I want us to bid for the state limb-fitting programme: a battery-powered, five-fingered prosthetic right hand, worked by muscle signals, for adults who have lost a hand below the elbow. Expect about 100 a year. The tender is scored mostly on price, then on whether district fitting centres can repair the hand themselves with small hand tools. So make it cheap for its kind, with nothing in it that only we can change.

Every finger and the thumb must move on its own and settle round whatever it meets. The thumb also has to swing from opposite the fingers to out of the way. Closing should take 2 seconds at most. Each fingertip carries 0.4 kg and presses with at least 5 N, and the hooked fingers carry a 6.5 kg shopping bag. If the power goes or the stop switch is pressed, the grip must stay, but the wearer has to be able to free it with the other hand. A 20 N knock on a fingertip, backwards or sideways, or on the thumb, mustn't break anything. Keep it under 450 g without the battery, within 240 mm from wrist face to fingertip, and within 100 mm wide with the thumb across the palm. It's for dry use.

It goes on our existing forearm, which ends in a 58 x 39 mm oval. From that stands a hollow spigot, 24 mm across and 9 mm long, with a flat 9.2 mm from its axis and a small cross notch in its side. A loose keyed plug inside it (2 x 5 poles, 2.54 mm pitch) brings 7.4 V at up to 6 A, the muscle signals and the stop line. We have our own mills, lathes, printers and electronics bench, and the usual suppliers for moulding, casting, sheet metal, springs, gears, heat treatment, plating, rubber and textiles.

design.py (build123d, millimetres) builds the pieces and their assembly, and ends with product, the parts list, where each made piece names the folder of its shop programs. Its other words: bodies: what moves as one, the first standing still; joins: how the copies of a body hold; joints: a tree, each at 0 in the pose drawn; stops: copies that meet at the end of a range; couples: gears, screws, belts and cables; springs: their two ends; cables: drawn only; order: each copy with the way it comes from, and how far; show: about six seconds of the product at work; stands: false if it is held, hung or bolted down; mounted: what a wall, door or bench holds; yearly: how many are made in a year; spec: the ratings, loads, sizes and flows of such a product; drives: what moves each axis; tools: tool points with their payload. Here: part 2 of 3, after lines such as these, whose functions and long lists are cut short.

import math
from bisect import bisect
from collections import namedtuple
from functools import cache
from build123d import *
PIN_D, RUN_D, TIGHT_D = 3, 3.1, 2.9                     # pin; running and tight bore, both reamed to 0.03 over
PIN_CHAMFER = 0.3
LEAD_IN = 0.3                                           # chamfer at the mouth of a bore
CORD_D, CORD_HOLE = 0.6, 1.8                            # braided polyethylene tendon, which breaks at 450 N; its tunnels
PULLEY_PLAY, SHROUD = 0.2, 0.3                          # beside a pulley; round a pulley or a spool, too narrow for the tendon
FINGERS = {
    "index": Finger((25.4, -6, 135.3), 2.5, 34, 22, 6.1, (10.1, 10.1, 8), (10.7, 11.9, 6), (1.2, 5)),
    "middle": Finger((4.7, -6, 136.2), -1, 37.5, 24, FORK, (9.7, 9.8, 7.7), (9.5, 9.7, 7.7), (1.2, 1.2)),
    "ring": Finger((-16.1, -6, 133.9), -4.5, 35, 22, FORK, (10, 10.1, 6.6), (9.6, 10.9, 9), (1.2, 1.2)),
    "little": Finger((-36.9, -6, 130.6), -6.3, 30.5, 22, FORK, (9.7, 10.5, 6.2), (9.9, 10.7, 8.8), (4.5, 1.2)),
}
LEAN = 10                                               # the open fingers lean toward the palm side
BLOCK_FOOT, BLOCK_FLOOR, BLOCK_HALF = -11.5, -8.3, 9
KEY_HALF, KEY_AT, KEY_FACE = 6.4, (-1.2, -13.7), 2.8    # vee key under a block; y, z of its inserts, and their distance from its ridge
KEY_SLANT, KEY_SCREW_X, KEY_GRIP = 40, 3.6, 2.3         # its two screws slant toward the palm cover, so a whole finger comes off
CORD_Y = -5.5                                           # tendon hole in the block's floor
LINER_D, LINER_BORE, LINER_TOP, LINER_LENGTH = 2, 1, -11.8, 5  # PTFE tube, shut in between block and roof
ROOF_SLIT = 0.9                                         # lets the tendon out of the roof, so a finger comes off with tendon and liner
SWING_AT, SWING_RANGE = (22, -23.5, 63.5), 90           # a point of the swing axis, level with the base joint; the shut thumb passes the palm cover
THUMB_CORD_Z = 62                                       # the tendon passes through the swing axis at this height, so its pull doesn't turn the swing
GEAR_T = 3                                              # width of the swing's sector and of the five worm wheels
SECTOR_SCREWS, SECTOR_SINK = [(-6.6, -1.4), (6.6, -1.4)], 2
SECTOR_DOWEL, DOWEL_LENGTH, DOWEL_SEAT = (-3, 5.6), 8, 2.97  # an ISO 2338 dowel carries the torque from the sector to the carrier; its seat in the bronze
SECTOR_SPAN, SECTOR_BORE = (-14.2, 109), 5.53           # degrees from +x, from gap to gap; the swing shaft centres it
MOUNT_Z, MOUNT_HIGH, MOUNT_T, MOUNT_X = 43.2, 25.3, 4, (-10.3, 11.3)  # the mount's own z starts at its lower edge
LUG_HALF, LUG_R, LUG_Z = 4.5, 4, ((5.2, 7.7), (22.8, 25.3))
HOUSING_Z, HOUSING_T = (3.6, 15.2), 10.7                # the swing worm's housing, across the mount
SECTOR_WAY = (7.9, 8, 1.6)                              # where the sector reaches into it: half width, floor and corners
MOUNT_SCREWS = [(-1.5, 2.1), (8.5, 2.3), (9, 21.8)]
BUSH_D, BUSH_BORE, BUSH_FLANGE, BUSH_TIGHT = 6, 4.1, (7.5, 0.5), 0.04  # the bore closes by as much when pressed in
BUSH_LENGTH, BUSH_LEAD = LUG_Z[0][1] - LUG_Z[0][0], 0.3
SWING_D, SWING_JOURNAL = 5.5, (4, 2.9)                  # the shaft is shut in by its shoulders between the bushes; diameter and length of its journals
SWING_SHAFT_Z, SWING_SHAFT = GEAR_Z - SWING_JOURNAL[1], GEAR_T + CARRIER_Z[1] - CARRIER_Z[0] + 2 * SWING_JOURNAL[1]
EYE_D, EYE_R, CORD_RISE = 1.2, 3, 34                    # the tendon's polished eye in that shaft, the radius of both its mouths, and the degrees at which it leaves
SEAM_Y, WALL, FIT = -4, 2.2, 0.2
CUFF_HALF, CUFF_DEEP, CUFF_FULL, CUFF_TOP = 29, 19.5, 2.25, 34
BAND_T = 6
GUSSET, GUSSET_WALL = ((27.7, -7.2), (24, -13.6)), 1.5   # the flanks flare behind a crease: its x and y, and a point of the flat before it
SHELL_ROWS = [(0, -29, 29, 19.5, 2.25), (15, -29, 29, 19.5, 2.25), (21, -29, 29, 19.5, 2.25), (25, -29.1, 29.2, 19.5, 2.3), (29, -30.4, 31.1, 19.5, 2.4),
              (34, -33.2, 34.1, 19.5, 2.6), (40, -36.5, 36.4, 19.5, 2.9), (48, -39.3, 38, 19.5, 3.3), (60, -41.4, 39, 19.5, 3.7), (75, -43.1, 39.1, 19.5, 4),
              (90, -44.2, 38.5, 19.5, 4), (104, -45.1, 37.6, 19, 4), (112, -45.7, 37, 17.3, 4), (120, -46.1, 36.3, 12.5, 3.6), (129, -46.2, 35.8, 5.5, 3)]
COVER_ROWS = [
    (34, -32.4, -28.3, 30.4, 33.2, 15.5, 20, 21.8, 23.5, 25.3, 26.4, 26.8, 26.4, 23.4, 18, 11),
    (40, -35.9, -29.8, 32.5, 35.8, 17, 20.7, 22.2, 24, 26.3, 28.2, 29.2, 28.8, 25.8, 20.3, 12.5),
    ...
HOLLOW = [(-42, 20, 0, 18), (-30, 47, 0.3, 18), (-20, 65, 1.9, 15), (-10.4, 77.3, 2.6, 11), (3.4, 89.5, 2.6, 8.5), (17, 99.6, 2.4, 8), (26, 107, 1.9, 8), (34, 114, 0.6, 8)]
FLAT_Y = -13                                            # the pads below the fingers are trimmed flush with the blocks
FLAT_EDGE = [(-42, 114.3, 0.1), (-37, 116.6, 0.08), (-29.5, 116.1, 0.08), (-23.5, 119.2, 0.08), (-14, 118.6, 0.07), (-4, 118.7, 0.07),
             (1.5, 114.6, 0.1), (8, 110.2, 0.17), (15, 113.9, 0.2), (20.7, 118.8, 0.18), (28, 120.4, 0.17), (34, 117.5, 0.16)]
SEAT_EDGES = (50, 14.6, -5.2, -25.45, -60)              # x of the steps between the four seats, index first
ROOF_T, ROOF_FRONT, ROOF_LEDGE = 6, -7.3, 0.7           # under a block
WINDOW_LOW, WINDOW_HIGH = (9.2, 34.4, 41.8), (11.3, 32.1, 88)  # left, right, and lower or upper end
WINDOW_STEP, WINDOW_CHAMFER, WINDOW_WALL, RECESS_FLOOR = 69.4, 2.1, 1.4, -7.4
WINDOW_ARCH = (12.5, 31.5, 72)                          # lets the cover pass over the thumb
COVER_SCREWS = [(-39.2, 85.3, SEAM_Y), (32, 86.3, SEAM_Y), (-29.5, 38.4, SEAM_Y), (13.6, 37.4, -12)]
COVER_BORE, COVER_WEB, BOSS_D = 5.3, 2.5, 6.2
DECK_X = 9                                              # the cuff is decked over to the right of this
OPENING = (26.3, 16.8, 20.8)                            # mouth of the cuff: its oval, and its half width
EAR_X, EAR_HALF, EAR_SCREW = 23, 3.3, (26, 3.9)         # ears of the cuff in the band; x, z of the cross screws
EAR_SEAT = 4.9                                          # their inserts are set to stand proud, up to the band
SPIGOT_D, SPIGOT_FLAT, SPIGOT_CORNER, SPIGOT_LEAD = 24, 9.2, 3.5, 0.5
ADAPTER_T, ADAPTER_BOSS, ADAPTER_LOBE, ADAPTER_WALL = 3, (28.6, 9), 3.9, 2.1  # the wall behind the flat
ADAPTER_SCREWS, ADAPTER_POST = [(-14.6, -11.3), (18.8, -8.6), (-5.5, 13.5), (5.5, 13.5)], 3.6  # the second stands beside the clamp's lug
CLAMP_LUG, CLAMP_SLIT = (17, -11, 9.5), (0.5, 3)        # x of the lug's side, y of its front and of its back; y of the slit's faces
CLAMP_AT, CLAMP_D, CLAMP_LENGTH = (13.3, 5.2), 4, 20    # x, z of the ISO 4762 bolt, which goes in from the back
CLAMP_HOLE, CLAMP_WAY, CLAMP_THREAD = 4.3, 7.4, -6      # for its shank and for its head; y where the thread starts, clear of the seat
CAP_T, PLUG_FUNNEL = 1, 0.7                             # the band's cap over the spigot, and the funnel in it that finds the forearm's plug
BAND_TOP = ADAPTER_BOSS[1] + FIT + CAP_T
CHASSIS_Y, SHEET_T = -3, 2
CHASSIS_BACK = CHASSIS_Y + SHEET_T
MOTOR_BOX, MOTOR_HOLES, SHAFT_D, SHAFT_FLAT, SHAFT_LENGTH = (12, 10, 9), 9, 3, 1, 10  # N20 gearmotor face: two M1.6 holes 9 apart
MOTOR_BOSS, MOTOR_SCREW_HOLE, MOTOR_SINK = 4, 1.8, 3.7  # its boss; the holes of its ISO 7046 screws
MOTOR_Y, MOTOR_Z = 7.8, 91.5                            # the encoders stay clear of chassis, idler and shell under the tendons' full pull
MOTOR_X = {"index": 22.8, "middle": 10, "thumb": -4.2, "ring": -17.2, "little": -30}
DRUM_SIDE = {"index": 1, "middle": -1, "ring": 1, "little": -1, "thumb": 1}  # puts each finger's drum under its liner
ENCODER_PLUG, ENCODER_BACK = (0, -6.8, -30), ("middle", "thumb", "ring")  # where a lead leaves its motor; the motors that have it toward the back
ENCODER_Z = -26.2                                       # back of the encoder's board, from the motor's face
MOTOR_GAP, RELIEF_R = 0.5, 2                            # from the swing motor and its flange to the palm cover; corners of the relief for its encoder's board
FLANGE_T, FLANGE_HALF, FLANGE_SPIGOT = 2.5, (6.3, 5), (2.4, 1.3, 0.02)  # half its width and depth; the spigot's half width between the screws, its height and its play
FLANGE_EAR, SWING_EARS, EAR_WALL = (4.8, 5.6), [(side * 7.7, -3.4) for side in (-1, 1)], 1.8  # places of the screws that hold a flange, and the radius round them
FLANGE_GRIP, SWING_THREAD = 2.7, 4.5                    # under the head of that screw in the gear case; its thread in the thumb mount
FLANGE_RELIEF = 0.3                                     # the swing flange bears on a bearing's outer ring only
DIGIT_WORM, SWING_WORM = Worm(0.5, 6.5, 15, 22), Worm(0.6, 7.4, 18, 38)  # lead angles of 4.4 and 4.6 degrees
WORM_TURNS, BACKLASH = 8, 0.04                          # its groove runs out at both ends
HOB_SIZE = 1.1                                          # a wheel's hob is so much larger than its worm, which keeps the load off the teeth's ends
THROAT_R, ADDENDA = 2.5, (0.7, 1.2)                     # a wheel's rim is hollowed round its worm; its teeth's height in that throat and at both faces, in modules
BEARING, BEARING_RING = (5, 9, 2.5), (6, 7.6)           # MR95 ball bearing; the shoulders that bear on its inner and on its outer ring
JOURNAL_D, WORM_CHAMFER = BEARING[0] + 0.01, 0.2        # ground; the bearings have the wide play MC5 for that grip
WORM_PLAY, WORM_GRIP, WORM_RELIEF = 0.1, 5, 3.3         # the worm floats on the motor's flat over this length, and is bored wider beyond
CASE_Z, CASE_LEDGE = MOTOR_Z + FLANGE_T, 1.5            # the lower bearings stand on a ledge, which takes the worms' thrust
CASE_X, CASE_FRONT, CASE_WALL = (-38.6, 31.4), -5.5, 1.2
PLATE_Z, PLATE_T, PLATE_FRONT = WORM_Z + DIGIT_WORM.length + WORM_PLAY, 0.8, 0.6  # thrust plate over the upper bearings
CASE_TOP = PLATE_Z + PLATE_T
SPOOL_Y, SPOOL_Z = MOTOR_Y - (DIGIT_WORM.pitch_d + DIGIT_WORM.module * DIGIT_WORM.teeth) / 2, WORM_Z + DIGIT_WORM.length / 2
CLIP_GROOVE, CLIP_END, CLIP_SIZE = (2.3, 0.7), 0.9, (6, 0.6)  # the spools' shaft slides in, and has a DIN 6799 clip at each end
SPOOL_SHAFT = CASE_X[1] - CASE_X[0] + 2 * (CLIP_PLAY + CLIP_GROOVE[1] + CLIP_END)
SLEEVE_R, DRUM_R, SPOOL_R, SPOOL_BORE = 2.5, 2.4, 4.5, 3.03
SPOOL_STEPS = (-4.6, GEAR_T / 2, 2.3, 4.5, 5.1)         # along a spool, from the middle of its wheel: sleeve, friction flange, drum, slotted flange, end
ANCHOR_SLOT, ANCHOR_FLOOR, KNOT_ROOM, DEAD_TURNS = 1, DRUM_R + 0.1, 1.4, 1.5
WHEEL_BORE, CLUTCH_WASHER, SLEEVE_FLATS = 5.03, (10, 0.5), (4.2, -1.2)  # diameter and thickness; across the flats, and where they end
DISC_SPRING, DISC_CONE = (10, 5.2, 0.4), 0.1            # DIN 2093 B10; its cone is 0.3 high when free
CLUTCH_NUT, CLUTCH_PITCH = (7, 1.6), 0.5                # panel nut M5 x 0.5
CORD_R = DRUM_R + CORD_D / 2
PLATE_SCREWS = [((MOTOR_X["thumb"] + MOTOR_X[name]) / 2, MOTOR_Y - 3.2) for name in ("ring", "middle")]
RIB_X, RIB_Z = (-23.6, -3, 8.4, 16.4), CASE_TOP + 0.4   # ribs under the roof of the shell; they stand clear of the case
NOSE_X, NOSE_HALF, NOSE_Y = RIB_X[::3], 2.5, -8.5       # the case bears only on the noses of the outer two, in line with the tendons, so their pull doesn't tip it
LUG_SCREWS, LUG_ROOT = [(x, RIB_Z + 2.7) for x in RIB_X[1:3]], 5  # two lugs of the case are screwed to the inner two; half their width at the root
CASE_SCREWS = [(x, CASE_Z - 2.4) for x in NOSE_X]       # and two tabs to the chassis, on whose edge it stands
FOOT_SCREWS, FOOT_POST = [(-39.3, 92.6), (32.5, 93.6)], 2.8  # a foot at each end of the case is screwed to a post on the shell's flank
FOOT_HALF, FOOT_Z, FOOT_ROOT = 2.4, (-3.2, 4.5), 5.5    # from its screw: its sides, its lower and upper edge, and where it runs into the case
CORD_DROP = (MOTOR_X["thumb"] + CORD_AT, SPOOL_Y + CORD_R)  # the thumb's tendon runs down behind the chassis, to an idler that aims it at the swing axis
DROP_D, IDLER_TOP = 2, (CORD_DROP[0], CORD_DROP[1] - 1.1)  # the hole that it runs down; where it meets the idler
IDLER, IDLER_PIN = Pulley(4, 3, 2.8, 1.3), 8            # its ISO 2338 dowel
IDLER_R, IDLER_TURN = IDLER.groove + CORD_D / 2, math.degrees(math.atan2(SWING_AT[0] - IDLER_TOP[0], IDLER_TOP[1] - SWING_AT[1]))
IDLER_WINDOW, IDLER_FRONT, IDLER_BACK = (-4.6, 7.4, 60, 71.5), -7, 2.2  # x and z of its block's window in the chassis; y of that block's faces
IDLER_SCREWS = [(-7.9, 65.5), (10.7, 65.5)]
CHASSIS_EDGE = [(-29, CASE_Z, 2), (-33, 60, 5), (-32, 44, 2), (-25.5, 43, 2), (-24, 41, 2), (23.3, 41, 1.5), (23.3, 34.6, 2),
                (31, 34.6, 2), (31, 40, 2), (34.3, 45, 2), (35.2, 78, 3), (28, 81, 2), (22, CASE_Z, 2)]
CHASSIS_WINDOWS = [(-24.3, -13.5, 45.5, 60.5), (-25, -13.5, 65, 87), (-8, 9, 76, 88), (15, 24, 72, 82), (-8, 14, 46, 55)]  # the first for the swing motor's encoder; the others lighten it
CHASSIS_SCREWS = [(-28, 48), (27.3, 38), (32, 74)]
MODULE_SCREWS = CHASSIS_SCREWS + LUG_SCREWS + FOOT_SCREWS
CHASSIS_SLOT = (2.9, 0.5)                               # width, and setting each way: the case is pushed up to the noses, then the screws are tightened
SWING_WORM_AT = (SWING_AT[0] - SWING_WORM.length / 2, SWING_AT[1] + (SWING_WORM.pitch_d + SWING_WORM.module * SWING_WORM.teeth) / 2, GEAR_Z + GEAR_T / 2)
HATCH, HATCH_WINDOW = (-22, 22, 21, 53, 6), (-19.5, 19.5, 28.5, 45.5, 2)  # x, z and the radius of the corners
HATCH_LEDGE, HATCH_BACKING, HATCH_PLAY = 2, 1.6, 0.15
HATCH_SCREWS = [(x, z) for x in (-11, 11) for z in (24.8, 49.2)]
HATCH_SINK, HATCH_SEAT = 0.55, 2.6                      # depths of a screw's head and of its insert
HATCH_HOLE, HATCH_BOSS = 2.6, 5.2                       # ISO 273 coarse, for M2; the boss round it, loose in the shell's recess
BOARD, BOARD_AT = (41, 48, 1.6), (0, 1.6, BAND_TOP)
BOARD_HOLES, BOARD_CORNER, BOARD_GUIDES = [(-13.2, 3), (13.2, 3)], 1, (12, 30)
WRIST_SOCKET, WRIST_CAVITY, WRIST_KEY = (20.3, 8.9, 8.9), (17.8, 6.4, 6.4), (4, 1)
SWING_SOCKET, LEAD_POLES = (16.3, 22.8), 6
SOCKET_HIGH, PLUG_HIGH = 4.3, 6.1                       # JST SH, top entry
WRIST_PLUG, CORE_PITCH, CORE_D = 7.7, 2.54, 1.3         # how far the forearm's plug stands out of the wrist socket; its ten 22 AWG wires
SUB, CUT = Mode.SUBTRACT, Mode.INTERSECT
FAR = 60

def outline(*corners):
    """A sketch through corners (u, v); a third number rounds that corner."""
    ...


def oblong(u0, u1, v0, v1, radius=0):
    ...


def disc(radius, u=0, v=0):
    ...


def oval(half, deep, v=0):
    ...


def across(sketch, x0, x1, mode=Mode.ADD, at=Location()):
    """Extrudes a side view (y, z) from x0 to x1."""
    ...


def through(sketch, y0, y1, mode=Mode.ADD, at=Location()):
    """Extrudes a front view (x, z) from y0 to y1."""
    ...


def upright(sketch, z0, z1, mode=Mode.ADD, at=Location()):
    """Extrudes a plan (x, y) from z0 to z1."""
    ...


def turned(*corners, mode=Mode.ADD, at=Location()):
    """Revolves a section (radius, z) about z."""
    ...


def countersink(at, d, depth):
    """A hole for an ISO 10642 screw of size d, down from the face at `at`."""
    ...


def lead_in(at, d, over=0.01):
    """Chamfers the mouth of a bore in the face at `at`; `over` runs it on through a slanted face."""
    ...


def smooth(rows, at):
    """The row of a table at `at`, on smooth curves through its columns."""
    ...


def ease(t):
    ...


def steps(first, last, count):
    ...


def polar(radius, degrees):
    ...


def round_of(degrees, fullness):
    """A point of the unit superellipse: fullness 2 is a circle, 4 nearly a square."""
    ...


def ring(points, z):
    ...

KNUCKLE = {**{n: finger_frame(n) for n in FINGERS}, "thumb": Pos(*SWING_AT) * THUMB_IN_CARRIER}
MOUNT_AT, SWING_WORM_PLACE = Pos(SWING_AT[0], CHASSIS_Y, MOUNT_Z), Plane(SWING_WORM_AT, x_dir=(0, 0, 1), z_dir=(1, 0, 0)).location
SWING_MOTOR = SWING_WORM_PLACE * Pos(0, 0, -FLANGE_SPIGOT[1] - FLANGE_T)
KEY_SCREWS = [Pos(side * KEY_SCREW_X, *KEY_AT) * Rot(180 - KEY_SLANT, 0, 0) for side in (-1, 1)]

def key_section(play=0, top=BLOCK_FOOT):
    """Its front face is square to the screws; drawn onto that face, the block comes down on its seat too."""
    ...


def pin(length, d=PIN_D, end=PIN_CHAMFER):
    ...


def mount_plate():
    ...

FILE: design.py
def sector_way():
    half, _, corner = SECTOR_WAY
    return oblong(-half, half, LUG_Z[0][1], HOUSING_Z[1] + 2 * corner, corner)


def make_thumb_mount():
    """Its back lies on y = 0, and the swing axis on x = 0."""
    axis, (left, right) = SWING_AT[1] - CHASSIS_Y, MOUNT_X
    worm = MOUNT_AT.inverse() * SWING_WORM_PLACE
    seat, ring, mouth, floor = BEARING[1] / 2, BEARING_RING[1] / 2, -FLANGE_SPIGOT[1], SWING_WORM.length + WORM_PLAY
    with BuildPart() as part:
        through(mount_plate(), -MOUNT_T, 0)
        through(oblong(left, right, *HOUSING_Z), -HOUSING_T, 0)
        for z0, z1 in LUG_Z:
            upright(outline((-LUG_HALF, -MOUNT_T), (-LUG_HALF, axis - LUG_HALF, LUG_R), (LUG_HALF, axis - LUG_HALF, LUG_R), (LUG_HALF, -MOUNT_T)), z0, z1)
        upright(disc(BUSH_D / 2, 0, axis), 0, MOUNT_HIGH, SUB)
        through(sector_way(), -HOUSING_T, -SECTOR_WAY[1], SUB)
        # The worm goes in from the left, and is shut in by the motor's flange
        turned((0, mouth), (seat + LEAD_IN, mouth), (seat, mouth + LEAD_IN), (seat, floor), (ring, floor), (ring, FAR), (0, FAR), mode=SUB, at=worm)
        for ear in SWING_EARS:
            upright(disc(0.8, *ear), mouth, mouth + SWING_THREAD, SUB, worm)              # M1.6
        for x, z in MOUNT_SCREWS:
            through(disc(1, x, z), -MOUNT_T, 0, SUB)                                    # M2
    return part.part


def make_swing_bush():
    with BuildPart() as part:
        r, long = (BUSH_D + BUSH_TIGHT) / 2, BUSH_LENGTH
        turned((BUSH_BORE / 2, -long), (r - BUSH_LEAD, -long), (r, BUSH_LEAD - long), (r, 0), (BUSH_FLANGE[0] / 2, 0), (BUSH_FLANGE[0] / 2, BUSH_FLANGE[1]), (BUSH_BORE / 2, BUSH_FLANGE[1]))
        lead_in(Pos(0, 0, -long) * Rot(180, 0, 0), BUSH_BORE)
    return part.part


def make_swing_shaft():
    (journal, long), mouth, eye_z = SWING_JOURNAL, EYE_D / 2 + EYE_R, THUMB_CORD_Z - SWING_SHAFT_Z
    lower = [(0, 0), (journal / 2 - PIN_CHAMFER, 0), (journal / 2, PIN_CHAMFER), (journal / 2, long), (SWING_D / 2 - PIN_CHAMFER, long), (SWING_D / 2, long + PIN_CHAMFER)]
    with BuildPart() as part:
        turned(*lower, *[(r, SWING_SHAFT - z) for r, z in lower[::-1]])
        eye = oblong(0, mouth, -SWING_D, SWING_D) - disc(EYE_R, mouth, 0)
        revolve(Pos(0, 0, eye_z) * eye, Axis((0, 0, eye_z), (0, 1, 0)), mode=SUB)
    return part.part


def lead_angle(worm):
    return math.degrees(math.atan(worm.module / worm.pitch_d))


def wheel_radii(worm):
    """Throat and rim of its wheel."""
    return [worm.module * (worm.teeth / 2 + addendum) for addendum in ADDENDA]


def tooth_gap(worm, shift):
    """The gap between two 20 degree involute teeth of its wheel, centred on +x, where the worm's pitch line stands `shift` further out."""
    module, pressure, involute = worm.module, math.radians(20), lambda a: math.tan(a) - a
    pitch = module * worm.teeth / 2
    base, root, wide = pitch * math.cos(pressure), pitch - 1.25 * module, math.pi * module / 2 + BACKLASH - 2 * shift * math.tan(pressure)
    half = lambda r: wide / (2 * pitch) - involute(pressure) + involute(math.acos(min(base / r, 1)))
    flank = lambda side: [Vector(r * math.cos(half(r)), side * r * math.sin(half(r))) for r in steps(root, wheel_radii(worm)[1] + FIT, 7)]
    upper, lower = flank(1), flank(-1)
    return Face(Wire([Edge.make_spline(upper), Edge.make_line(upper[-1], lower[-1]), Edge.make_spline(lower), Edge.make_line(lower[0], upper[0])]))


def throated_teeth(worm, gaps):
    """Hollows a blank's rim and cuts its teeth, one on +x. Their flanks wrap round the worm, and touch it along a line: 500 MPa at the motor's limit."""
    radius, twist = HOB_SIZE * worm.pitch_d / 2, math.degrees(math.tan(math.radians(lead_angle(worm))) / (worm.module * worm.teeth / 2))
    revolve(Plane.XZ * disc(THROAT_R, wheel_radii(worm)[0] + THROAT_R), Axis.Z, mode=SUB)
    gap = loft([Pos(0, 0, z) * Rot(0, 0, twist * z) * tooth_gap(worm, radius - math.sqrt(radius ** 2 - z ** 2)) for z in steps(-GEAR_T / 2 - 0.05, GEAR_T / 2 + 0.05, 3)], mode=Mode.PRIVATE)
    for k in gaps:
        add(Rot(0, 0, (k + 0.5) * 360 / worm.teeth) * gap, mode=SUB)


def sector_plan():
    """All but the rim."""
    half, root, (first, last) = SECTOR_SCREWS[1][0] + 2.4, wheel_radii(SWING_WORM)[1] - 2.1, SECTOR_SPAN
    return outline(polar(20, first), (20, 20), polar(20, last), (*polar(root, last), 4.5), (-half, 1, 4), (-half, -4.6, 2.5), (half - 2, -4.6, 2.5), (*polar(root, first), 4.5))


def make_swing_sector():
    """Its middle lies on z = 0."""
    first, last = (round(a * SWING_WORM.teeth / 360 - 0.5) for a in SECTOR_SPAN)
    with BuildPart() as part:
        upright(disc(wheel_radii(SWING_WORM)[1]) & sector_plan(), -GEAR_T / 2, GEAR_T / 2)
        throated_teeth(SWING_WORM, range(first, last + 1))
        upright(disc(SECTOR_BORE / 2), -GEAR_T, GEAR_T, SUB)
        lead_in(Pos(0, 0, GEAR_T / 2), SECTOR_BORE)
        upright(disc(DOWEL_SEAT / 2, *SECTOR_DOWEL), -GEAR_T, GEAR_T, SUB)
        for x, y in SECTOR_SCREWS:
            upright(disc(1, x, y), -GEAR_T, GEAR_T, SUB)                                # M2
    return part.part


# ---- Palm
def shell_section(z, wall=0):
    left, right, back, fullness = smooth(SHELL_ROWS, z)
    slope = [b - a for a, b in zip(smooth(SHELL_ROWS, z - 0.5), smooth(SHELL_ROWS, z + 0.5))]
    left, right, back = left + wall * math.hypot(1, slope[0]), right - wall * math.hypot(1, slope[1]), back - wall * math.hypot(1, slope[2])
    points = []
    for a in range(270, 630, 10):
        if a % 360 <= 180:
            u, v = round_of(a, fullness)
            points.append(((left + right) / 2 + (right - left) / 2 * u, back * v))
        else:  # the front of the cuff stays oval, and only its flanks flare into the palm
            u, v = round_of(a, CUFF_FULL)
            side, y = right if u > 0 else -left, (CUFF_DEEP - wall) * v
            flare = min(side - CUFF_HALF + wall, 5)
            points.append(((side - flare) * u + math.copysign(flare, u) * ease((y + 13) / 9.5), y))
    return ring(points, z)


def cover_section(z, wall=0):
    seam0, crease0, crease1, seam1, *heights = smooth(COVER_ROWS, z)
    row = list(zip(steps(crease0, crease1, len(heights)), heights))
    points = []
    for x in steps(crease0 + 0.6 * wall, crease1 - 0.6 * wall, 27):
        edge, rise = smooth(FLAT_EDGE, x)
        pads = ease((z - 99) / 12)
        line, depth, spread = smooth(HOLLOW, x)
        height = (1 - pads) * (smooth(row, x)[0] - depth * math.exp(-((z - line) / spread) ** 2)) + pads * (-FLAT_Y + rise * (z - edge))
        points.append(Vector(x, wall - (min(height, -FLAT_Y + 0.3) if wall and z > 100 else height), z))
    ends = [Vector(seam0 + wall, SEAM_Y + wall / 4, z), Vector(seam1 - wall, SEAM_Y + wall / 4, z)]
    flanks = [Edge.make_spline([a, (a + b) / 2 + Vector((b - a).Y, (a - b).X, 0) * 0.05, b], parameters=[0, 1, 2]) for a, b in ((ends[0], points[0]), (points[-1], ends[1]))]
    return Face(Wire([flanks[0], Edge.make_spline(points, parameters=list(range(len(points)))), flanks[1], Edge.make_line(ends[1], ends[0])]))


@cache
def above_seats(drop, level=False):
    """All that lies over the stepped seats of the four blocks, lowered by `drop`; level, for the cover that slides in under them."""
    with BuildPart() as part:
        for name, right, left in zip(FINGERS, SEAT_EDGES, SEAT_EDGES[1:]):
            plane = Plane(KNUCKLE[name] * Pos(0, -BLOCK_HALF, BLOCK_FOOT - drop) * Rot(-LEAN if level else 0, 0, 0))
            height = lambda x, y: plane.origin.Z - (plane.z_dir.X * (x - plane.origin.X) + plane.z_dir.Y * (y - plane.origin.Y)) / plane.z_dir.Z
            loft([Plane.YZ.offset(x) * outline((-25, height(x, -25)), (25, height(x, 25)), (25, 140), (-25, 140)) for x in (left, right)], ruled=True)
    return part.part


def roof_front(grow, mode):
    """The part of the roof that reaches forward into the cover, under each block; the outer corners follow the cover's flanks."""
    front = ROOF_FRONT - grow
    for name, (left, right) in zip(FINGERS, ((11, 5), (12.5, 11), (11, 7.6), (4.2, 11))):
        left_back, right_back = (max(side, KEY_HALF + 0.8) + grow for side in (left, right))
        plan = outline((-left - grow, front), (right + grow, front), (right_back, -3), (right_back, 4), (-left_back, 4), (-left_back, -3))
        upright(plan, BLOCK_FOOT - ROOF_T - grow, BLOCK_FOOT + 4, mode, KNUCKLE[name])


def cuff_opening(grow=0):
    return oval(OPENING[0] + grow, OPENING[1] + grow) & oblong(-OPENING[2] - grow, OPENING[2] + grow, -FAR, FAR)


def before_gussets(grow=0):
    """All that lies in front of the cuff's two flares."""
    (x, y), (x_front, front) = GUSSET
    return [outline((side * (x - grow), y + grow), (side * FAR, y + grow), (side * FAR, front), (side * (x_front - 1.5 * grow), front)) for side in (-1, 1)]


def adapter_posts():
    """The bosses of the adapter's screws, each run out to the wall of the cuff."""
    r = ADAPTER_POST
    return [outline((x - r, 2 * y), (x - r, y - math.copysign(r, y), 3.5), (x + r, y - math.copysign(r, y), 3.5), (x + r, 2 * y)) for x, y in ADAPTER_SCREWS]


def clamp_way():
    """For the head of the adapter's bolt, from the back."""
    through(disc(CLAMP_WAY / 2, *CLAMP_AT), CLAMP_LUG[2], FAR, SUB)


@cache
def shell_skin(wall=0):
    with BuildPart() as part:
        loft([shell_section(z, wall) for z in (steps(BAND_T + 2.6, 125, 36) if wall else steps(BAND_T, 128, 38))])
    return part.part


def back_at(x, z):
    """The y of the back of the hand."""
    left, right, back, fullness = smooth(SHELL_ROWS, z)
    return back * (1 - abs((2 * x - left - right) / (right - left)) ** fullness) ** (1 / fullness)


def hatch(grow, wall):
    """All that lies behind a depth of `wall`, within the back cover's outline."""
    left, right, low, high, radius = HATCH
    with BuildPart() as part:
        through(oblong(left - grow, right + grow, low - grow, high + grow, radius + grow), 5, 25)
        add(shell_skin(wall), mode=SUB)
    return part.part


def foot_post(x, z, beside=0, above=0):
    """It rises from a boss of the cover, against the flank; grown, it is its notch in the gear case."""
    side = math.copysign(1, x)
    inner, outer, low, top = x - side * (FOOT_POST + beside), side * FAR, COVER_SCREWS[0][1], z + FOOT_POST + above
    return outline((inner, low), (outer, low), (outer, top), (inner, top, FOOT_POST + beside))

def shell_room():
    backing = hatch(HATCH_LEDGE, WALL + HATCH_BACKING)
    with BuildPart() as part:
        add(shell_skin(WALL))
        add(backing, mode=SUB)
        upright(cuff_opening(), 1, BAND_T + 3.6)
        upright(disc(2.5, *FLANGE_SCREWS["index"]), MOTOR_Z - 1, CASE_Z + FLANGE_GRIP + 3)  # room for the ear of the outer flange
        (x, z), half, setting = FOOT_SCREWS[0], FOOT_HALF + 2 * FIT, CHASSIS_SLOT[1]
        through(oblong(x - half, x + half, z + FOOT_Z[0] - setting, z + FOOT_Z[1] + setting, 2), SEAM_Y - 1, CHASSIS_BACK)  # and the way of the gear case's left foot
        add(above_seats(ROOF_T), mode=SUB)
        # Posts of the chassis and of the gear case's feet, and bosses of both covers
        for x, z in CHASSIS_SCREWS:
            through(oblong(x - 2.9, x + 2.9, z - BOSS_D / 2, z + BOSS_D / 2, 2.7), CHASSIS_BACK, 25, SUB)
        for x, z in FOOT_SCREWS:
            through(foot_post(x, z), CHASSIS_BACK, CHASSIS_BACK + 7.2, SUB)
        for x, z in HATCH_SCREWS:
            through(disc(BOSS_D / 2, x, z), back_at(x, z) - HATCH_SEAT - 3.6, 25, SUB)
        for x, z, y in COVER_SCREWS[:3]:
            out = math.copysign(12, x)
            through(outline((x - out / 4, z - 3.3, 3), (x + out, z - 3.3), (x + out, z + 3.3), (x - out / 4, z + 3.3, 3)), y - 1, y + 6.2, SUB)
        # Ribs that take the pull of the tendons off the gear case
        for x in RIB_X:
            across(oblong(CHASSIS_BACK, 25, RIB_Z, 130), x - BOSS_D / 2, x + BOSS_D / 2, SUB)
        # Guides of the board
        for side in (-1, 1):
            edge, front, back = side * (BOARD[0] / 2 + FIT), BOARD_AT[1] - FIT, BOARD_AT[1] + BOARD[2] + FIT
            upright(outline((edge - side * 1.2, front - 1.5), (edge + side * 1.6, front - 1.5), (edge + side * 1.6, 25), (edge - side * 1.2, 25), (edge - side * 1.2, back),
                            (edge, back), (edge, front), (edge - side * 1.2, front)), *BOARD_GUIDES, SUB)
        for post in adapter_posts():
            upright(post, BAND_TOP, BAND_TOP + 8, SUB)
        for plan in before_gussets(GUSSET_WALL):
            upright(plan, BAND_T + 12, CUFF_TOP + 1, SUB)
        # Deck over the front of the cuff, for the fourth boss of the cover
        upright(outline((DECK_X, -25), (40, -25), (40, SEAM_Y - 0.5), (DECK_X, SEAM_Y - 0.5, 2)), CUFF_TOP - WALL, CUFF_TOP + 1, SUB)
    return part.part


def make_rear_shell():
    with BuildPart() as part:
        add(shell_skin())
        add(shell_room(), mode=SUB)
        across(oblong(-FAR, SEAM_Y, CUFF_TOP, 140), -FAR, FAR, SUB)
        for plan in before_gussets():
            upright(plan, BAND_T + 12, CUFF_TOP + 1, SUB)
        roof_front(0, Mode.ADD)
        for x in NOSE_X:
            across(outline((NOSE_Y, CASE_TOP), (CASE_FRONT, CASE_TOP), (CASE_FRONT + 1, RIB_Z), (CHASSIS_BACK, RIB_Z), (CHASSIS_BACK, 130), (NOSE_Y, 130)), x - NOSE_HALF, x + NOSE_HALF)
        add(above_seats(0), mode=SUB)
        # Under each block: the pocket of its key, its two screws, and the liner's bore with a ledge to stand on and a slit to the front
        low, seat = BLOCK_FOOT - ROOF_T, LINER_D / 2 + 0.1
        for at in (KNUCKLE[name] for name in FINGERS):
            across(key_section(0.5, BLOCK_FOOT + 0.3), -KEY_HALF - FIT, KEY_HALF + FIT, SUB, at)
            for screw_at in KEY_SCREWS:
                turned((0, -0.5), (1.2, -0.5), (1.2, KEY_GRIP), (2.15, KEY_GRIP), (2.15, 10), (0, 10), mode=SUB, at=at * screw_at)
            turned((0, low - 0.3), (1.3, low - 0.3), (0.8, low + 0.2), (0.8, low + ROOF_LEDGE), (seat, low + ROOF_LEDGE), (seat, BLOCK_FOOT + 1), (0, BLOCK_FOOT + 1),
                   mode=SUB, at=at * Pos(0, CORD_Y))
            upright(oblong(-ROOF_SLIT / 2, ROOF_SLIT / 2, ROOF_FRONT - 1, CORD_Y), low - 1, BLOCK_FOOT + 1, SUB, at)
        # Recess of the back cover, and the window under it
        add(hatch(FIT, WALL), mode=SUB)
        through(oblong(*HATCH_WINDOW), 10, 25, SUB)
        # Seats of the heat-set inserts
        for x, z in HATCH_SCREWS:
            y = back_at(x, z) - HATCH_SEAT
            through(disc(2.9, x, z), y, 25, SUB)
            through(disc(1.5, x, z), y - 4, y, SUB)
        x, z, y = COVER_SCREWS[3]
        through(outline((x - 3, CUFF_TOP - 1), (x + 3, CUFF_TOP - 1), (x + 3, z + 2.9, 2.8), (x - 3, z + 2.9, 2.8)), y, SEAM_Y - 1)
        for x, z, y in COVER_SCREWS:
            through(disc(1.75, x, z), y, y + 5, SUB)
        for x, z in MODULE_SCREWS:
            through(disc(1.75, x, z), CHASSIS_Y, CHASSIS_BACK + 6, SUB)
        for x, y in ADAPTER_SCREWS:
            upright(disc(2, x, y), BAND_TOP, BAND_TOP + 7, SUB)
        clamp_way()
        # Ears that reach down into the band
        for side in (-1, 1):
            upright(oval(CUFF_HALF - 0.1, CUFF_DEEP) & oblong(*sorted((side * EAR_X, side * FAR)), FIT - EAR_HALF, EAR_HALF - FIT), 0.8, BAND_T + 1)
            through(disc(1.5, side * EAR_SCREW[0], EAR_SCREW[1]), -5, 5, SUB)
    return part.part


def make_back_cover():
    with BuildPart() as part:
        add(hatch(0, WALL - HATCH_PLAY))
        for x, z in HATCH_SCREWS:
            through(disc(HATCH_BOSS / 2, x, z), back_at(x, z) - HATCH_SEAT, 25)
        add(shell_skin(), mode=CUT)
        for x, z in HATCH_SCREWS:
            countersink(Pos(x, back_at(x, z) - HATCH_SINK + 0.1, z) * Rot(-90, 0, 0), 2, HATCH_SEAT + 1)
            through(disc(HATCH_HOLE / 2, x, z), 5, 25, SUB)
    return part.part


def window(grow=0):
    (left, right, low), (left_up, right_up, high), c = WINDOW_LOW, WINDOW_HIGH, WINDOW_CHAMFER
    return outline((left - grow, low + c - 0.4 * grow), (left + c - 0.4 * grow, low - grow), (right - c + 0.4 * grow, low - grow), (right + grow, low + c - 0.4 * grow),
                   (right + grow, WINDOW_STEP + grow), (right_up + grow, WINDOW_STEP + grow), (right_up + grow, high + grow),
                   ((left_up + right_up) / 2, high - 0.6 + grow, 60), (left_up - grow, high + grow), (left_up - grow, WINDOW_STEP + grow), (left - grow, WINDOW_STEP + grow))


def cover_room():
    with BuildPart() as part:
        loft([cover_section(z, WALL) for z in steps(CUFF_TOP + 1.8, 124, 30)])
        add(above_seats(WALL, level=True), mode=SUB)
        through(window(WINDOW_WALL) & oblong(0, FAR, 0, WINDOW_STEP + WINDOW_WALL), -FAR, SEAM_Y - FIT, SUB)
        through(window(WINDOW_WALL), -FAR, RECESS_FLOOR + 1.6, SUB)
        for x, z, y in COVER_SCREWS:
            through(disc(COVER_BORE / 2 + 1.2, x, z), -FAR, y - COVER_WEB + 1.2, SUB)
            through(disc(3, x, z), -FAR, y, SUB)
        x, z, y = COVER_SCREWS[3]
        through(oblong(x - COVER_BORE / 2 - 1.2, x + COVER_BORE / 2 + 1.2, z, WINDOW_LOW[2]), -FAR, y - COVER_WEB + 1.2, SUB)
        # Keepers, which close the front of each drum against a slack tendon
        keeper = oblong(-FAR, -3.4, FIT - SPOOL_R, 1.5) - disc(SPOOL_R + SHROUD)
        for name, x in MOTOR_X.items():
            across(keeper, *sorted(x + DRUM_SIDE[name] * u for u in (SPOOL_STEPS[1] + 2 * FIT, SPOOL_STEPS[4])), SUB, Pos(0, SPOOL_Y, SPOOL_Z))
    return part.part


def make_palm_cover():
    with BuildPart() as part:
        loft([cover_section(z) for z in steps(CUFF_TOP + FIT, 125.5, 44)])
        across(oblong(-FAR, FLAT_Y, 106, 130), -FAR, FAR, SUB)
        add(above_seats(FIT, level=True), mode=SUB)
        add(cover_room(), mode=SUB)
        roof_front(FIT, SUB)
        upright(oval(CUFF_HALF - 2.5, CUFF_DEEP - 2.5) & oblong(-FAR, DECK_X, -FAR, FAR), CUFF_TOP, CUFF_TOP + 1.9, SUB)
        # Thumb window: open below, where the mount stands, and a closed recess above
        through(window(), -FAR, RECESS_FLOOR, SUB)
        through(window() & oblong(0, FAR, 0, WINDOW_STEP), -FAR, 0, SUB)
        left, right, top = WINDOW_ARCH
        through(outline((left, WINDOW_STEP), (right, WINDOW_STEP), (right - 2.5, top, 2), (left + 3.5, top, 2)), -FAR, 0, SUB)
        # Relief in the skin for the swing encoder's board, and a notch in the window's left wall for motor, flange and tendon, wherever the module is set
        _, y, z = SWING_WORM_AT
        front, room = y - MOTOR_BOX[1] / 2 - MOTOR_GAP, MOTOR_GAP + CHASSIS_SLOT[1]
        board, flange = MOTOR_BOX[0] / 2 + room, SWING_EARS[1][0] + EAR_WALL + room
        across(oblong(front, 0, z - board, z + board, RELIEF_R), SWING_MOTOR.position.X + ENCODER_Z - MOTOR_GAP, 0, SUB)
        across(oblong(front, 0, z - flange, z + flange), 5, WINDOW_HIGH[0], SUB)
        for x, z, y in COVER_SCREWS:
            through(disc(COVER_BORE / 2, x, z), -FAR, y - COVER_WEB, SUB)
            through(disc(1.45, x, z), -FAR, y + 1, SUB)
        for x, z in [CHASSIS_SCREWS[1], *FOOT_SCREWS]:
            through(disc(2.7, x, z), CHASSIS_Y - 1.7, 0, SUB)
        x, z, y = COVER_SCREWS[3]
        through(oblong(x - 3.3, x + 3.3, CUFF_TOP, z + 3.1), y, 0, SUB)
    return part.part


def adapter_plan(grow=0):
    """Stepped in at the back, for the head of the bolt."""
    (left, front), (right, side), _, (x, back) = ADAPTER_SCREWS
    lobe, step = ADAPTER_LOBE, CLAMP_LUG[2]
    plan = outline((left - lobe, front - lobe, lobe), (right - lobe, front - lobe, lobe), (right + lobe + 0.8, side - lobe / 2, lobe), (CLAMP_LUG[0] + 0.4, step, 1), (x + lobe, step, 3.6),
                   (x + lobe, back + lobe, lobe), (1 - x - lobe, back + lobe, lobe), (left - lobe, 0, lobe))
    return Face(plan.outer_wire().offset_2d(grow)) if grow else plan


def adapter_boss(grow=0):
    """Round, flat behind the spigot's flat, and drawn out into the clamp's lug."""
    radius, (side, front, back), flat = ADAPTER_BOSS[0] / 2 + grow, CLAMP_LUG, SPIGOT_FLAT + ADAPTER_WALL + grow
    lug = outline((0, 0), polar(radius, -80), (side + grow, front - grow, 2), (side + grow, back + grow, 1), (CLAMP_AT[0] - 1.8, back + grow, 5.3), (CLAMP_AT[0] - 4.4, flat), (0, flat))
    return (disc(radius) & oblong(-FAR, FAR, -FAR, flat)) + lug


def spigot_seat():
    with BuildSketch() as seat:
        Circle(SPIGOT_D / 2)
        add(oblong(-FAR, FAR, SPIGOT_FLAT, FAR), mode=SUB)
        fillet([v for v in seat.vertices() if v.Y > SPIGOT_FLAT - 0.1], SPIGOT_CORNER)
    return seat.sketch.face()


def make_wrist_band():
    top, (wide, _, high) = BAND_TOP, WRIST_CAVITY
    middle = BOARD_AT[1] - WRIST_SOCKET[2] / 2
    mouth = lambda grow: oblong(-wide / 2 - grow, wide / 2 + grow, middle - high / 2 - grow, middle + high / 2 + grow)
    with BuildPart() as part:
        with BuildSketch():
            Ellipse(CUFF_HALF, CUFF_DEEP)
        extrude(amount=BAND_T)
        chamfer(part.edges().filter_by(GeomType.ELLIPSE), 0.4)
        # Pilot in the cuff, whose top is the cap over the spigot
        upright(cuff_opening(-FIT), BAND_T, top)
        chamfer(part.faces().sort_by(Axis.Z)[-1].edges(), 0.3)
        for x, y in BOARD_HOLES:
            out = math.copysign(1, x)
            through(outline((x - 2.7 * out, top), (x + 6.5 * out, top), (x + 2.7 * out, top + y + 2.6), (x - 2.7 * out, top + y + 2.6)), BOARD_AT[1] - 3.8, BOARD_AT[1])
            through(disc(1.5, x, top + y), BOARD_AT[1] - 5, BOARD_AT[1], SUB)
        upright(adapter_plan(FIT), 0, ADAPTER_T, SUB)
        upright(adapter_boss(FIT), 0, top - CAP_T, SUB)
        # Funnel of the plug, and the way of its key
        loft([Pos(0, 0, z) * mouth(grow) for z, grow in ((top - CAP_T, PLUG_FUNNEL + FIT), (top, FIT))], ruled=True, mode=SUB)
        upright(oblong(-WRIST_KEY[0] / 2 - PLUG_FUNNEL, WRIST_KEY[0] / 2 + PLUG_FUNNEL, middle - high / 2 - WRIST_KEY[1] - PLUG_FUNNEL, middle), top - CAP_T, top, SUB)
        for x, y in ADAPTER_SCREWS:
            upright(disc(1.7, x, y), 0, top, SUB)
            if y > 0:
                upright(oblong(x - 1.5, x + 1.5, 0, y), 0, top - CAP_T, SUB)
        # The front holes are opened out through the pilot's edge
        (left, front), (right, side) = ADAPTER_SCREWS[:2]
        upright(oblong(left - 1.7, left + 1.7, -FAR, front), BAND_T, top, SUB)
        upright(oblong(right, FAR, -FAR, side + 1.7), BAND_T, top, SUB)
        upright(oblong(0, right, side - 1.7, side + 1.7), 0, top - CAP_T, SUB)
        clamp_way()
        x, z = EAR_SCREW
        for side in (-1, 1):
            upright(oblong(*sorted((side * (EAR_X - FIT), side * FAR)), -EAR_HALF, EAR_HALF), 0, BAND_T, SUB)
            through(disc(1.1, side * x, z), -FAR, FAR, SUB)
            for y0, y1 in ((-FAR, -EAR_SEAT), (EAR_SEAT, FAR)):
                through(outline((side * x - 2.05, z - 2.05, 2), (side * x + 2.05, z - 2.05, 2), (side * x + 2.05, z + 2.5, 2), (side * x - 2.05, z + 2.5, 2)), y0, y1, SUB)
    return part.part


def make_wrist_adapter():
    with BuildPart() as part:
        upright(adapter_plan(), 0, ADAPTER_T)
        upright(adapter_boss(), 0, ADAPTER_BOSS[1])
        upright(spigot_seat(), 0, ADAPTER_BOSS[1], SUB)
        chamfer(part.faces().sort_by(Axis.Z)[0].inner_wires()[0].edges(), SPIGOT_LEAD)
        upright(oblong(0, FAR, *CLAMP_SLIT), 0, ADAPTER_BOSS[1], SUB)
        through(disc(CLAMP_D / 2, *CLAMP_AT), -FAR, CLAMP_THREAD, SUB)                  # M4
        through(disc(CLAMP_HOLE / 2, *CLAMP_AT), CLAMP_THREAD, FAR, SUB)
        clamp_way()
        for x, y in ADAPTER_SCREWS:
            countersink(Pos(x, y, 0) * Rot(180, 0, 0), 3, ADAPTER_T + 1)
    return part.part


# ---- Drive module
MOTOR = {n: Pos(x, MOTOR_Y, MOTOR_Z) for n, x in MOTOR_X.items()}
FLANGE_SCREWS = {n: (x + FLANGE_EAR[0], MOTOR_Y + FLANGE_EAR[1]) for n, x in MOTOR_X.items()}
MOUNT_HOLES = [(SWING_AT[0] + x, MOUNT_Z + z) for x, z in MOUNT_SCREWS]
IDLER_AT = Pos(*IDLER_TOP, THUMB_CORD_Z + IDLER_R) * Rot(0, 0, IDLER_TURN) * Pos(0, -IDLER_R, 0)


def setting_slot(x, z):
    half, setting = CHASSIS_SLOT[0] / 2, CHASSIS_SLOT[1]
    return oblong(x - half, x + half, z - half - setting, z + half + setting, half - 0.25)


def chassis_plate():
    openings = [oblong(*IDLER_WINDOW, 1), *(oblong(*sizes, 2) for sizes in CHASSIS_WINDOWS), *(setting_slot(*p) for p in CHASSIS_SCREWS), *(disc(1.1, *p) for p in MOUNT_HOLES)]
    return outline(*CHASSIS_EDGE) - openings


def make_chassis():
    with BuildPart() as part:
        through(chassis_plate(), CHASSIS_Y, CHASSIS_BACK)
        for x, z in CASE_SCREWS + IDLER_SCREWS:
            through(disc(1, x, z), CHASSIS_Y, CHASSIS_BACK, SUB)                        # M2
    return part.part


def flange_plan():
    (half, deep), (x, y) = FLANGE_HALF, FLANGE_EAR
    return outline((-half, -deep, 1), (half, -deep, 1), (half, y + EAR_WALL, 1.4), (x - EAR_WALL, y + EAR_WALL, 2), (-half, deep - 1, 1))


def swing_flange_plan():
    (half, deep), (x, _) = FLANGE_HALF, SWING_EARS[1]
    return outline((-x - EAR_WALL, -deep, 1.4), (x + EAR_WALL, -deep, 1.4), (x + EAR_WALL, -1.5, 2), (half - 0.5, deep, 2), (0.5 - half, deep, 2), (-x - EAR_WALL, -1.5, 2))


def flange_spigot(bore_d):
    half, _, play = FLANGE_SPIGOT
    return disc((bore_d - play) / 2) & oblong(-half, half, -FAR, FAR)


def motor_seat(plan, bore_d):
    """What both flanges share; the motor's face lies on z = 0."""
    hole, sink = MOTOR_SCREW_HOLE / 2, MOTOR_SINK / 2
    upright(plan, 0, FLANGE_T)
    upright(flange_spigot(bore_d), FLANGE_T, FLANGE_T + FLANGE_SPIGOT[1])
    upright(disc((MOTOR_BOSS + FLANGE_SPIGOT[2]) / 2), 0, FAR, SUB)
    for side in (-1, 1):
        turned((0, 0), (sink, 0), (hole, hole - sink), (hole, -FLANGE_T), (0, -FLANGE_T), mode=SUB, at=Pos(side * MOTOR_HOLES / 2, 0, FLANGE_T))


def make_motor_flange():
    with BuildPart() as part:
        motor_seat(flange_plan(), BEARING_RING[1])
        upright(disc(1, *FLANGE_EAR), 0, FLANGE_T, SUB)                                 # M2
    return part.part


def make_swing_flange():
    with BuildPart() as part:
        motor_seat(swing_flange_plan(), BEARING[1])
        upright(disc(BEARING_RING[1] / 2), FLANGE_T + FLANGE_SPIGOT[1] - FLANGE_RELIEF, FAR, SUB)
        for ear in SWING_EARS:
            upright(disc(MOTOR_SCREW_HOLE / 2, *ear), 0, FLANGE_T, SUB)
    return part.part


def worm_row(front):
    """The plan of the five worms' housing."""
    boss = BEARING[1] / 2 + CASE_WALL
    left, right = min(MOTOR_X.values()) - boss, max(MOTOR_X.values()) + boss
    return outline((left, front, 1), (right, front, 1), (right, MOTOR_Y + boss, boss - 0.2), (left, MOTOR_Y + boss, boss - 0.2))


def flange_notches(radius):
    """The ways of the driver to the flanges' screws, open to the back."""
    return [disc(radius, x, y) + oblong(x - radius, x + radius, y, FAR) for x, y in FLANGE_SCREWS.values()]


def case_walls():
    """The left and right face of each wall between the spools."""
    faces = sorted([*CASE_X, *(x + DRUM_SIDE[name] * u for name, x in MOTOR_X.items() for u in (SPOOL_STEPS[0] - FIT, SPOOL_STEPS[-1] + FIT))])
    return list(zip(faces[::2], faces[1::2]))


def make_gear_case():
    """The worms go in from above, the spools from the front, the motors from below."""
    seat, ring, deep = BEARING[1] / 2, BEARING_RING[1] / 2, PLATE_Z - CASE_Z
    sleeve, flange, _, _, end = SPOOL_STEPS
    axis = Pos(0, SPOOL_Y, SPOOL_Z)
    mouth = lambda radius: disc(radius) + oblong(-FAR, 0, -radius, radius)
    with BuildPart() as part:
        upright(worm_row(0), CASE_Z, PLATE_Z)
        across(outline((CASE_FRONT, CASE_Z), (MOTOR_Y - 2, CASE_Z), (MOTOR_Y - 2, PLATE_Z), (PLATE_FRONT - FIT, PLATE_Z), (PLATE_FRONT - FIT, CASE_TOP), (CASE_FRONT, CASE_TOP, 1)), *CASE_X)
        for x in NOSE_X:
            across(outline((CHASSIS_Y, CASE_TOP), (NOSE_Y, CASE_TOP), (NOSE_Y, CASE_TOP - 2), (CASE_FRONT, SPOOL_Z), (CHASSIS_Y, SPOOL_Z)), x - NOSE_HALF, x + NOSE_HALF)
        for x, z in LUG_SCREWS:
            through(outline((x - LUG_ROOT, CASE_TOP), (x + LUG_ROOT, CASE_TOP), (x + 2.5, z + 2.8, 2.5), (x - 2.5, z + 2.8, 2.5)) - setting_slot(x, z), CHASSIS_Y, CHASSIS_BACK)
        for x, z in CASE_SCREWS:
            through(outline((x - 6, CASE_Z), (x - 3, z - 2.6, 2.5), (x + 3, z - 2.6, 2.5), (x + 6, CASE_Z)) - disc(1.1, x, z), CASE_FRONT, CHASSIS_Y)
        for x, z in FOOT_SCREWS:
            half, root, low, top = math.copysign(FOOT_HALF, x), x - math.copysign(FOOT_ROOT, x), z + FOOT_Z[0], z + FOOT_Z[1]
            through(foot_post(x, z, FIT, CHASSIS_SLOT[1]), -FAR, FAR, SUB)
            through(outline((x + half, low, 2), (x + half, top, 2), (root, top), (root, CASE_Z), (x - half, low, 2)) - setting_slot(x, z), CHASSIS_Y, CHASSIS_BACK)
        for notch in flange_notches(2.05):
            upright(notch, CASE_Z + FLANGE_GRIP, PLATE_Z, SUB)
        for x, y in FLANGE_SCREWS.values():
            upright(disc(1.9, x, y) + oblong(x - 1.9, x + 1.9, MOTOR_Y, y), CASE_Z, CASE_Z + FLANGE_GRIP)
            upright(disc(1.1, x, y), CASE_Z, PLATE_Z, SUB)
        for x, y in PLATE_SCREWS:
            upright(disc(1.5, x, y), PLATE_Z - 4, PLATE_Z, SUB)
        for name, x in MOTOR_X.items():
            span = lambda first, last: sorted(x + DRUM_SIDE[name] * u for u in (first, last))
            turned((0, 0), (ring + LEAD_IN, 0), (ring, LEAD_IN), (ring, CASE_LEDGE), (seat, CASE_LEDGE), (seat, deep - LEAD_IN), (seat + LEAD_IN, deep), (0, deep), mode=SUB, at=Pos(x, MOTOR_Y, CASE_Z))
            across(mouth(wheel_radii(DIGIT_WORM)[1] + SHROUD), *span(-flange - FIT, flange + FIT), SUB, axis)
            across(mouth(CLUTCH_WASHER[0] / 2 + SHROUD), *span(sleeve - FIT, -flange), SUB, axis)
            across(mouth(SPOOL_R + SHROUD), *span(flange, end + KNOT_ROOM), SUB, axis)
            across(disc(DRUM_R - 0.1), *span(end + FIT, end + KNOT_ROOM), at=axis)      # the knot runs round this boss
            if name == "thumb":
                upright(disc(DROP_D / 2, *CORD_DROP), CASE_Z, SPOOL_Z, SUB)
            else:
                across(oblong(-FAR, 0.8 - CORD_R, 0, CASE_TOP - SPOOL_Z), *span(flange, end + FIT), SUB, axis)
        for left, right in case_walls():
            across(disc(SPOOL_BORE / 2), left, right, SUB, axis)
            lead_in(axis * Pos(left, 0, 0) * Rot(0, -90, 0), SPOOL_BORE)
    return part.part


def thrust_plate():
    return worm_row(PLATE_FRONT) - [*(disc(BEARING_RING[1] / 2, x, MOTOR_Y) for x in MOTOR_X.values()), *(disc(1.1, *p) for p in PLATE_SCREWS), *flange_notches(2.05)]


def make_thrust_plate():
    with BuildPart() as part:
        upright(thrust_plate(), 0, PLATE_T)
    return part.part


def worm_radii(worm):
    """Root and tip."""
    return worm.pitch_d / 2 - 1.25 * worm.module, worm.pitch_d / 2 + worm.module


def worm_groove(worm, radius):
    """The width of the thread's groove at a radius; its flanks stand at 20 degrees."""
    return math.pi * worm.module / 2 + BACKLASH + (2 * radius - worm.pitch_d) * math.tan(math.radians(20))


def worm_start(worm):
    """The groove starts at this height on +x, and faces -y at half height."""
    return worm.length / 2 - 3.75 * math.pi * worm.module


def worm_socket():
    """It fits the flatted shaft of the motor, with play: the worm runs in its own bearings."""
    return disc((SHAFT_D + WORM_PLAY) / 2) & oblong(-FAR, FAR, -FAR, SHAFT_FLAT + WORM_PLAY / 2)


def worm_shaft(worm):
    journal, shoulder, (root, tip), lead = JOURNAL_D / 2, BEARING_RING[0] / 2, worm_radii(worm), math.pi * worm.module
    lower = [(0, 0), (journal - WORM_CHAMFER, 0), (journal, WORM_CHAMFER), (journal, BEARING[2]), (shoulder, BEARING[2]), (tip, BEARING[2] + tip - shoulder)]
    with BuildPart() as part:
        turned(*lower, *[(r, worm.length - z) for r, z in lower[::-1]])
        section = Plane.XZ * outline(*[(r, side * worm_groove(worm, r) / 2) for r, side in ((root, -1), (tip + 0.1, -1), (tip + 0.1, 1), (root, 1))])
        turn = sweep(section, Edge.make_helix(lead, lead, worm.pitch_d / 2), is_frenet=True, mode=Mode.PRIVATE)
        for k in range(WORM_TURNS):
            add(Pos(0, 0, worm_start(worm) + k * lead) * turn, mode=SUB)
        upright(worm_socket(), 0, WORM_GRIP, SUB)
        upright(disc(WORM_RELIEF / 2), WORM_GRIP, worm.length, SUB)
        lead_in(Rot(180, 0, 0), SHAFT_D + WORM_PLAY)
    return part.part


def make_worm(): return worm_shaft(DIGIT_WORM)
def make_swing_worm(): return worm_shaft(SWING_WORM)


def make_worm_wheel():
    """Its middle lies on z = 0."""
    with BuildPart() as part:
        upright(disc(wheel_radii(DIGIT_WORM)[1]) - disc(WHEEL_BORE / 2), -GEAR_T / 2, GEAR_T / 2)
        throated_teeth(DIGIT_WORM, range(DIGIT_WORM.teeth))
        lead_in(Pos(0, 0, GEAR_T / 2), WHEEL_BORE)
    return part.part


def make_spool():
    """The drum, and the sleeve of its clutch, which ends in an M5 x 0.5 thread with two flats."""
    sleeve, friction, drum, flange, end = SPOOL_STEPS
    bore_r, (flats, flats_end), nose = SPOOL_BORE / 2, SLEEVE_FLATS, (end - flange) / 2
    reach = ANCHOR_SLOT / 2 + nose
    with BuildPart() as part:
        turned((bore_r, sleeve), (SLEEVE_R - 0.2, sleeve), (SLEEVE_R, sleeve + 0.2), (SLEEVE_R, friction), (SPOOL_R, friction), (SPOOL_R, drum), (DRUM_R, drum), (DRUM_R, flange),
               (SPOOL_R, flange), (SPOOL_R, end), (bore_r, end))
        lead_in(Pos(0, 0, sleeve) * Rot(180, 0, 0), SPOOL_BORE)
        for side in (-1, 1):
            upright(oblong(-FAR, FAR, side * flats / 2, side * FAR), sleeve, flats_end, SUB)
        across(oblong(-reach, reach, flange, end) - [disc(nose, side * reach, flange + nose) for side in (-1, 1)], ANCHOR_FLOOR, FAR, SUB)
    return part.part


def clutch_washer():
    flats = (SLEEVE_FLATS[0] + WORM_PLAY) / 2
    return disc(CLUTCH_WASHER[0] / 2) - (disc(SLEEVE_R + WORM_PLAY / 2) & oblong(-FAR, FAR, -flats, flats))


def make_clutch_washer():
    with BuildPart() as part:
        upright(clutch_washer(), 0, CLUTCH_WASHER[1])
    return part.part


def make_spool_shaft():
    groove, wide = CLIP_GROOVE
    blank = pin(SPOOL_SHAFT)
    with BuildPart() as part:
        add(blank)
        for z in (CLIP_END, SPOOL_SHAFT - CLIP_END - wide):
            upright(disc(PIN_D) - disc(groove / 2), z, z + wide, SUB)
    return part.part

def make_idler_block():
    """It is keyed in a window of the chassis, from behind."""
    (left, right, low, high), play, back = IDLER_WINDOW, FIT / 2, CHASSIS_BACK
    rim, slot = IDLER.rim + SHROUD, IDLER.width / 2 + PULLEY_PLAY
    with BuildPart() as part:
        through(oblong(left + play, right - play, low + play, high - play, 1), IDLER_FRONT, back)
        chamfer(part.faces().sort_by(Axis.Y)[0].edges(), 0.5)
        through(oblong(IDLER_SCREWS[0][0] - 3.1, IDLER_SCREWS[1][0] + 3.1, low + play, high + 1.5, 3), back, IDLER_BACK)
        for x, z in IDLER_SCREWS:
            countersink(Pos(x, IDLER_BACK, z) * Rot(-90, 0, 0), 2, IDLER_BACK - back)
        # The idler's room, which hugs its rim, and the tendon's ways in and out
        across(disc(rim) + oblong(0, FAR, -rim, rim), -slot, slot, SUB, IDLER_AT)
        across(oblong(IDLER_R - 1, FAR, 0, FAR) + oblong(-FAR, 0, -rim, 1 - IDLER_R), -CORD_HOLE / 2, CORD_HOLE / 2, SUB, IDLER_AT)
        across(disc(TIGHT_D / 2), -IDLER_PIN / 2, FAR, SUB, IDLER_AT)
    return part.part


def make_control_board():
    with BuildPart() as part:
        with BuildSketch():
            RectangleRounded(BOARD[0], BOARD[1], BOARD_CORNER, align=(Align.CENTER, Align.MIN))
            with Locations(*BOARD_HOLES):
                Circle(1.1, mode=SUB)
        extrude(amount=BOARD[2])
    return part.part


# ---- Bought parts, to their catalogue sizes
SCREW_HEADS = {"ISO4762": {1.6: (3, 1.6), 2: (3.8, 2), 2.5: (4.5, 2.5), 4: (7, 4)}, "ISO7380": {2.5: (4.7, 1.4)}}


def screw(standard, d, length):
    with BuildPart() as part:
        tip = [(0, -length), (0.38 * d, -length), (d / 2, 0.12 * d - length)]
        if standard == "ISO10642":
            top = 0
            turned(*tip, (d / 2, -0.62 * d), (1.12 * d, 0), (0, 0))
        elif standard == "ISO7046":
            top = 0
            turned(*tip, (d / 2, -0.6 * d), (0.94 * d, -0.16 * d), (0.94 * d, 0), (0, 0))
        else:
            wide, top = SCREW_HEADS[standard][d]
            crown = [(wide / 2, top - 0.2), (wide / 2 - 0.2, top)] if standard == "ISO4762" else [(wide / 2, 0.3 * top), (0.4 * wide, 0.7 * top), (0.26 * wide, top)]
            turned(*tip, (d / 2, 0), (wide / 2, 0), *crown, (0, top))
        if standard == "ISO7046":
            for long, thin in ((0.45 * d, 0.12 * d), (0.12 * d, 0.45 * d)):
                upright(oblong(-long, long, -thin, thin), top - 0.5 * d, top, SUB)
        else:
            key = (0.77 if standard == "ISO4762" else 0.62) * d
            upright(outline(*[polar(key / math.sqrt(3), a) for a in range(0, 360, 60)]), top - 0.45 * d, top, SUB)
    return part.part


def tube(outer, inner, z0, z1):
    with BuildPart() as part:
        upright(disc(outer / 2) - disc(inner / 2), z0, z1)
    return part.part


def insert(d, length):
    return tube(d + 1, d, -length, 0)


def make_clip():
    """DIN 6799, size 2.3; it opens toward +y."""
    wide, thick = CLIP_SIZE
    with BuildPart() as part:
        upright(disc(wide / 2) - disc(CLIP_GROOVE[0] / 2) - outline((-0.97, 0), (0.97, 0), (0.97, 1), (1.4, 3), (-1.4, 3), (-0.97, 1)), 0, thick)
    return part.part


def make_disc_spring():
    """As fitted: its outer rim stands on z = 0, and it lies below."""
    outer, inner, thick = DISC_SPRING
    with BuildPart() as part:
        turned((outer / 2, 0), (outer / 2, -thick), (inner / 2, -thick - DISC_CONE), (inner / 2, -DISC_CONE))
    return part.part


def make_clutch_nut():
    flats, thick = CLUTCH_NUT
    with BuildPart() as part:
        upright(outline(*[polar(flats / math.sqrt(3), a) for a in range(0, 360, 60)]) - disc(SLEEVE_R), -thick, 0)
    return part.part


def make_gearmotor():
    wide, thick, long = MOTOR_BOX
    with BuildPart() as part:
        upright(oblong(-wide / 2, wide / 2, -thick / 2, thick / 2, 0.5), -long, 0)
        upright(disc(wide / 2 - 0.05) & oblong(-FAR, FAR, 0.05 - thick / 2, thick / 2 - 0.05), -25, -long)
        upright(disc(MOTOR_BOSS / 2), 0, 0.7)
        upright(oblong(-wide / 2, wide / 2, -8.3, thick / 2, 1), ENCODER_Z, -25)       # encoder board
        upright(disc(3.8), -29.5, ENCODER_Z)                                           # its magnet
        upright(oblong(-4, 4, -8.3, -5.3), ENCODER_PLUG[2], ENCODER_Z)                 # its keyed socket with the lead's plug in it
        upright(disc(SHAFT_D / 2 + 0.03), -4, 1, SUB)
        for side in (-1, 1):
            upright(disc(0.8, side * MOTOR_HOLES / 2), -2.2, 0, SUB)
    return part.part


def make_gearmotor_shaft():
    with BuildPart() as part:
        upright(disc(SHAFT_D / 2), -3.95, SHAFT_LENGTH)
        upright(oblong(-2, 2, SHAFT_FLAT, 2), 1, SHAFT_LENGTH, SUB)
    return part.part


def make_motor_socket():
    half = LEAD_POLES / 2 + 1
    with BuildPart() as part:
        upright(oblong(-half, half, -1.45, 1.45), 0, SOCKET_HIGH)
        upright(plug_plan(), 1.1, SOCKET_HIGH, SUB)
    return part.part


def plug_plan(grow=0):
    """A rib on one side keys the plug."""
    half = LEAD_POLES / 2 + 0.4 + grow
    return oblong(-half, half, -0.95 - grow, 0.65 + grow) + oblong(-0.6, 0.6, 0, 1.1)


def make_motor_plug():
    half = LEAD_POLES / 2 + 1
    with BuildPart() as part:
        upright(plug_plan(0.02), 1.1, SOCKET_HIGH)
        upright(oblong(-half, half, -1.4, 1.4), SOCKET_HIGH, PLUG_HIGH)
    return part.part


def wrist_cavity(grow=0):
    """A rib on one side keys the plug."""
    (wide, _, high), (key, rib), middle = WRIST_CAVITY, WRIST_KEY, WRIST_SOCKET[2] / 2
    return oblong(-wide / 2 - grow, wide / 2 + grow, middle - high / 2 - grow, middle + high / 2 + grow) + oblong(-key / 2, key / 2, middle, middle + high / 2 + rib)


def make_wrist_socket():
    wide, deep, high = WRIST_SOCKET
    with BuildPart() as part:
        upright(oblong(-wide / 2, wide / 2, 0, deep), 0, high)
        through(wrist_cavity(), 0, WRIST_CAVITY[1], SUB)
        through(oblong(-WRIST_KEY[0] / 2, WRIST_KEY[0] / 2, high / 2, high), 0, WRIST_CAVITY[1], SUB)
    return part.part


def make_wrist_plug():
    with BuildPart() as part:
        through(wrist_cavity(0.02), -WRIST_PLUG, WRIST_CAVITY[1] - 0.1)
    return part.part


# ---- Where everything stands
DIGITS = list(KNUCKLE)
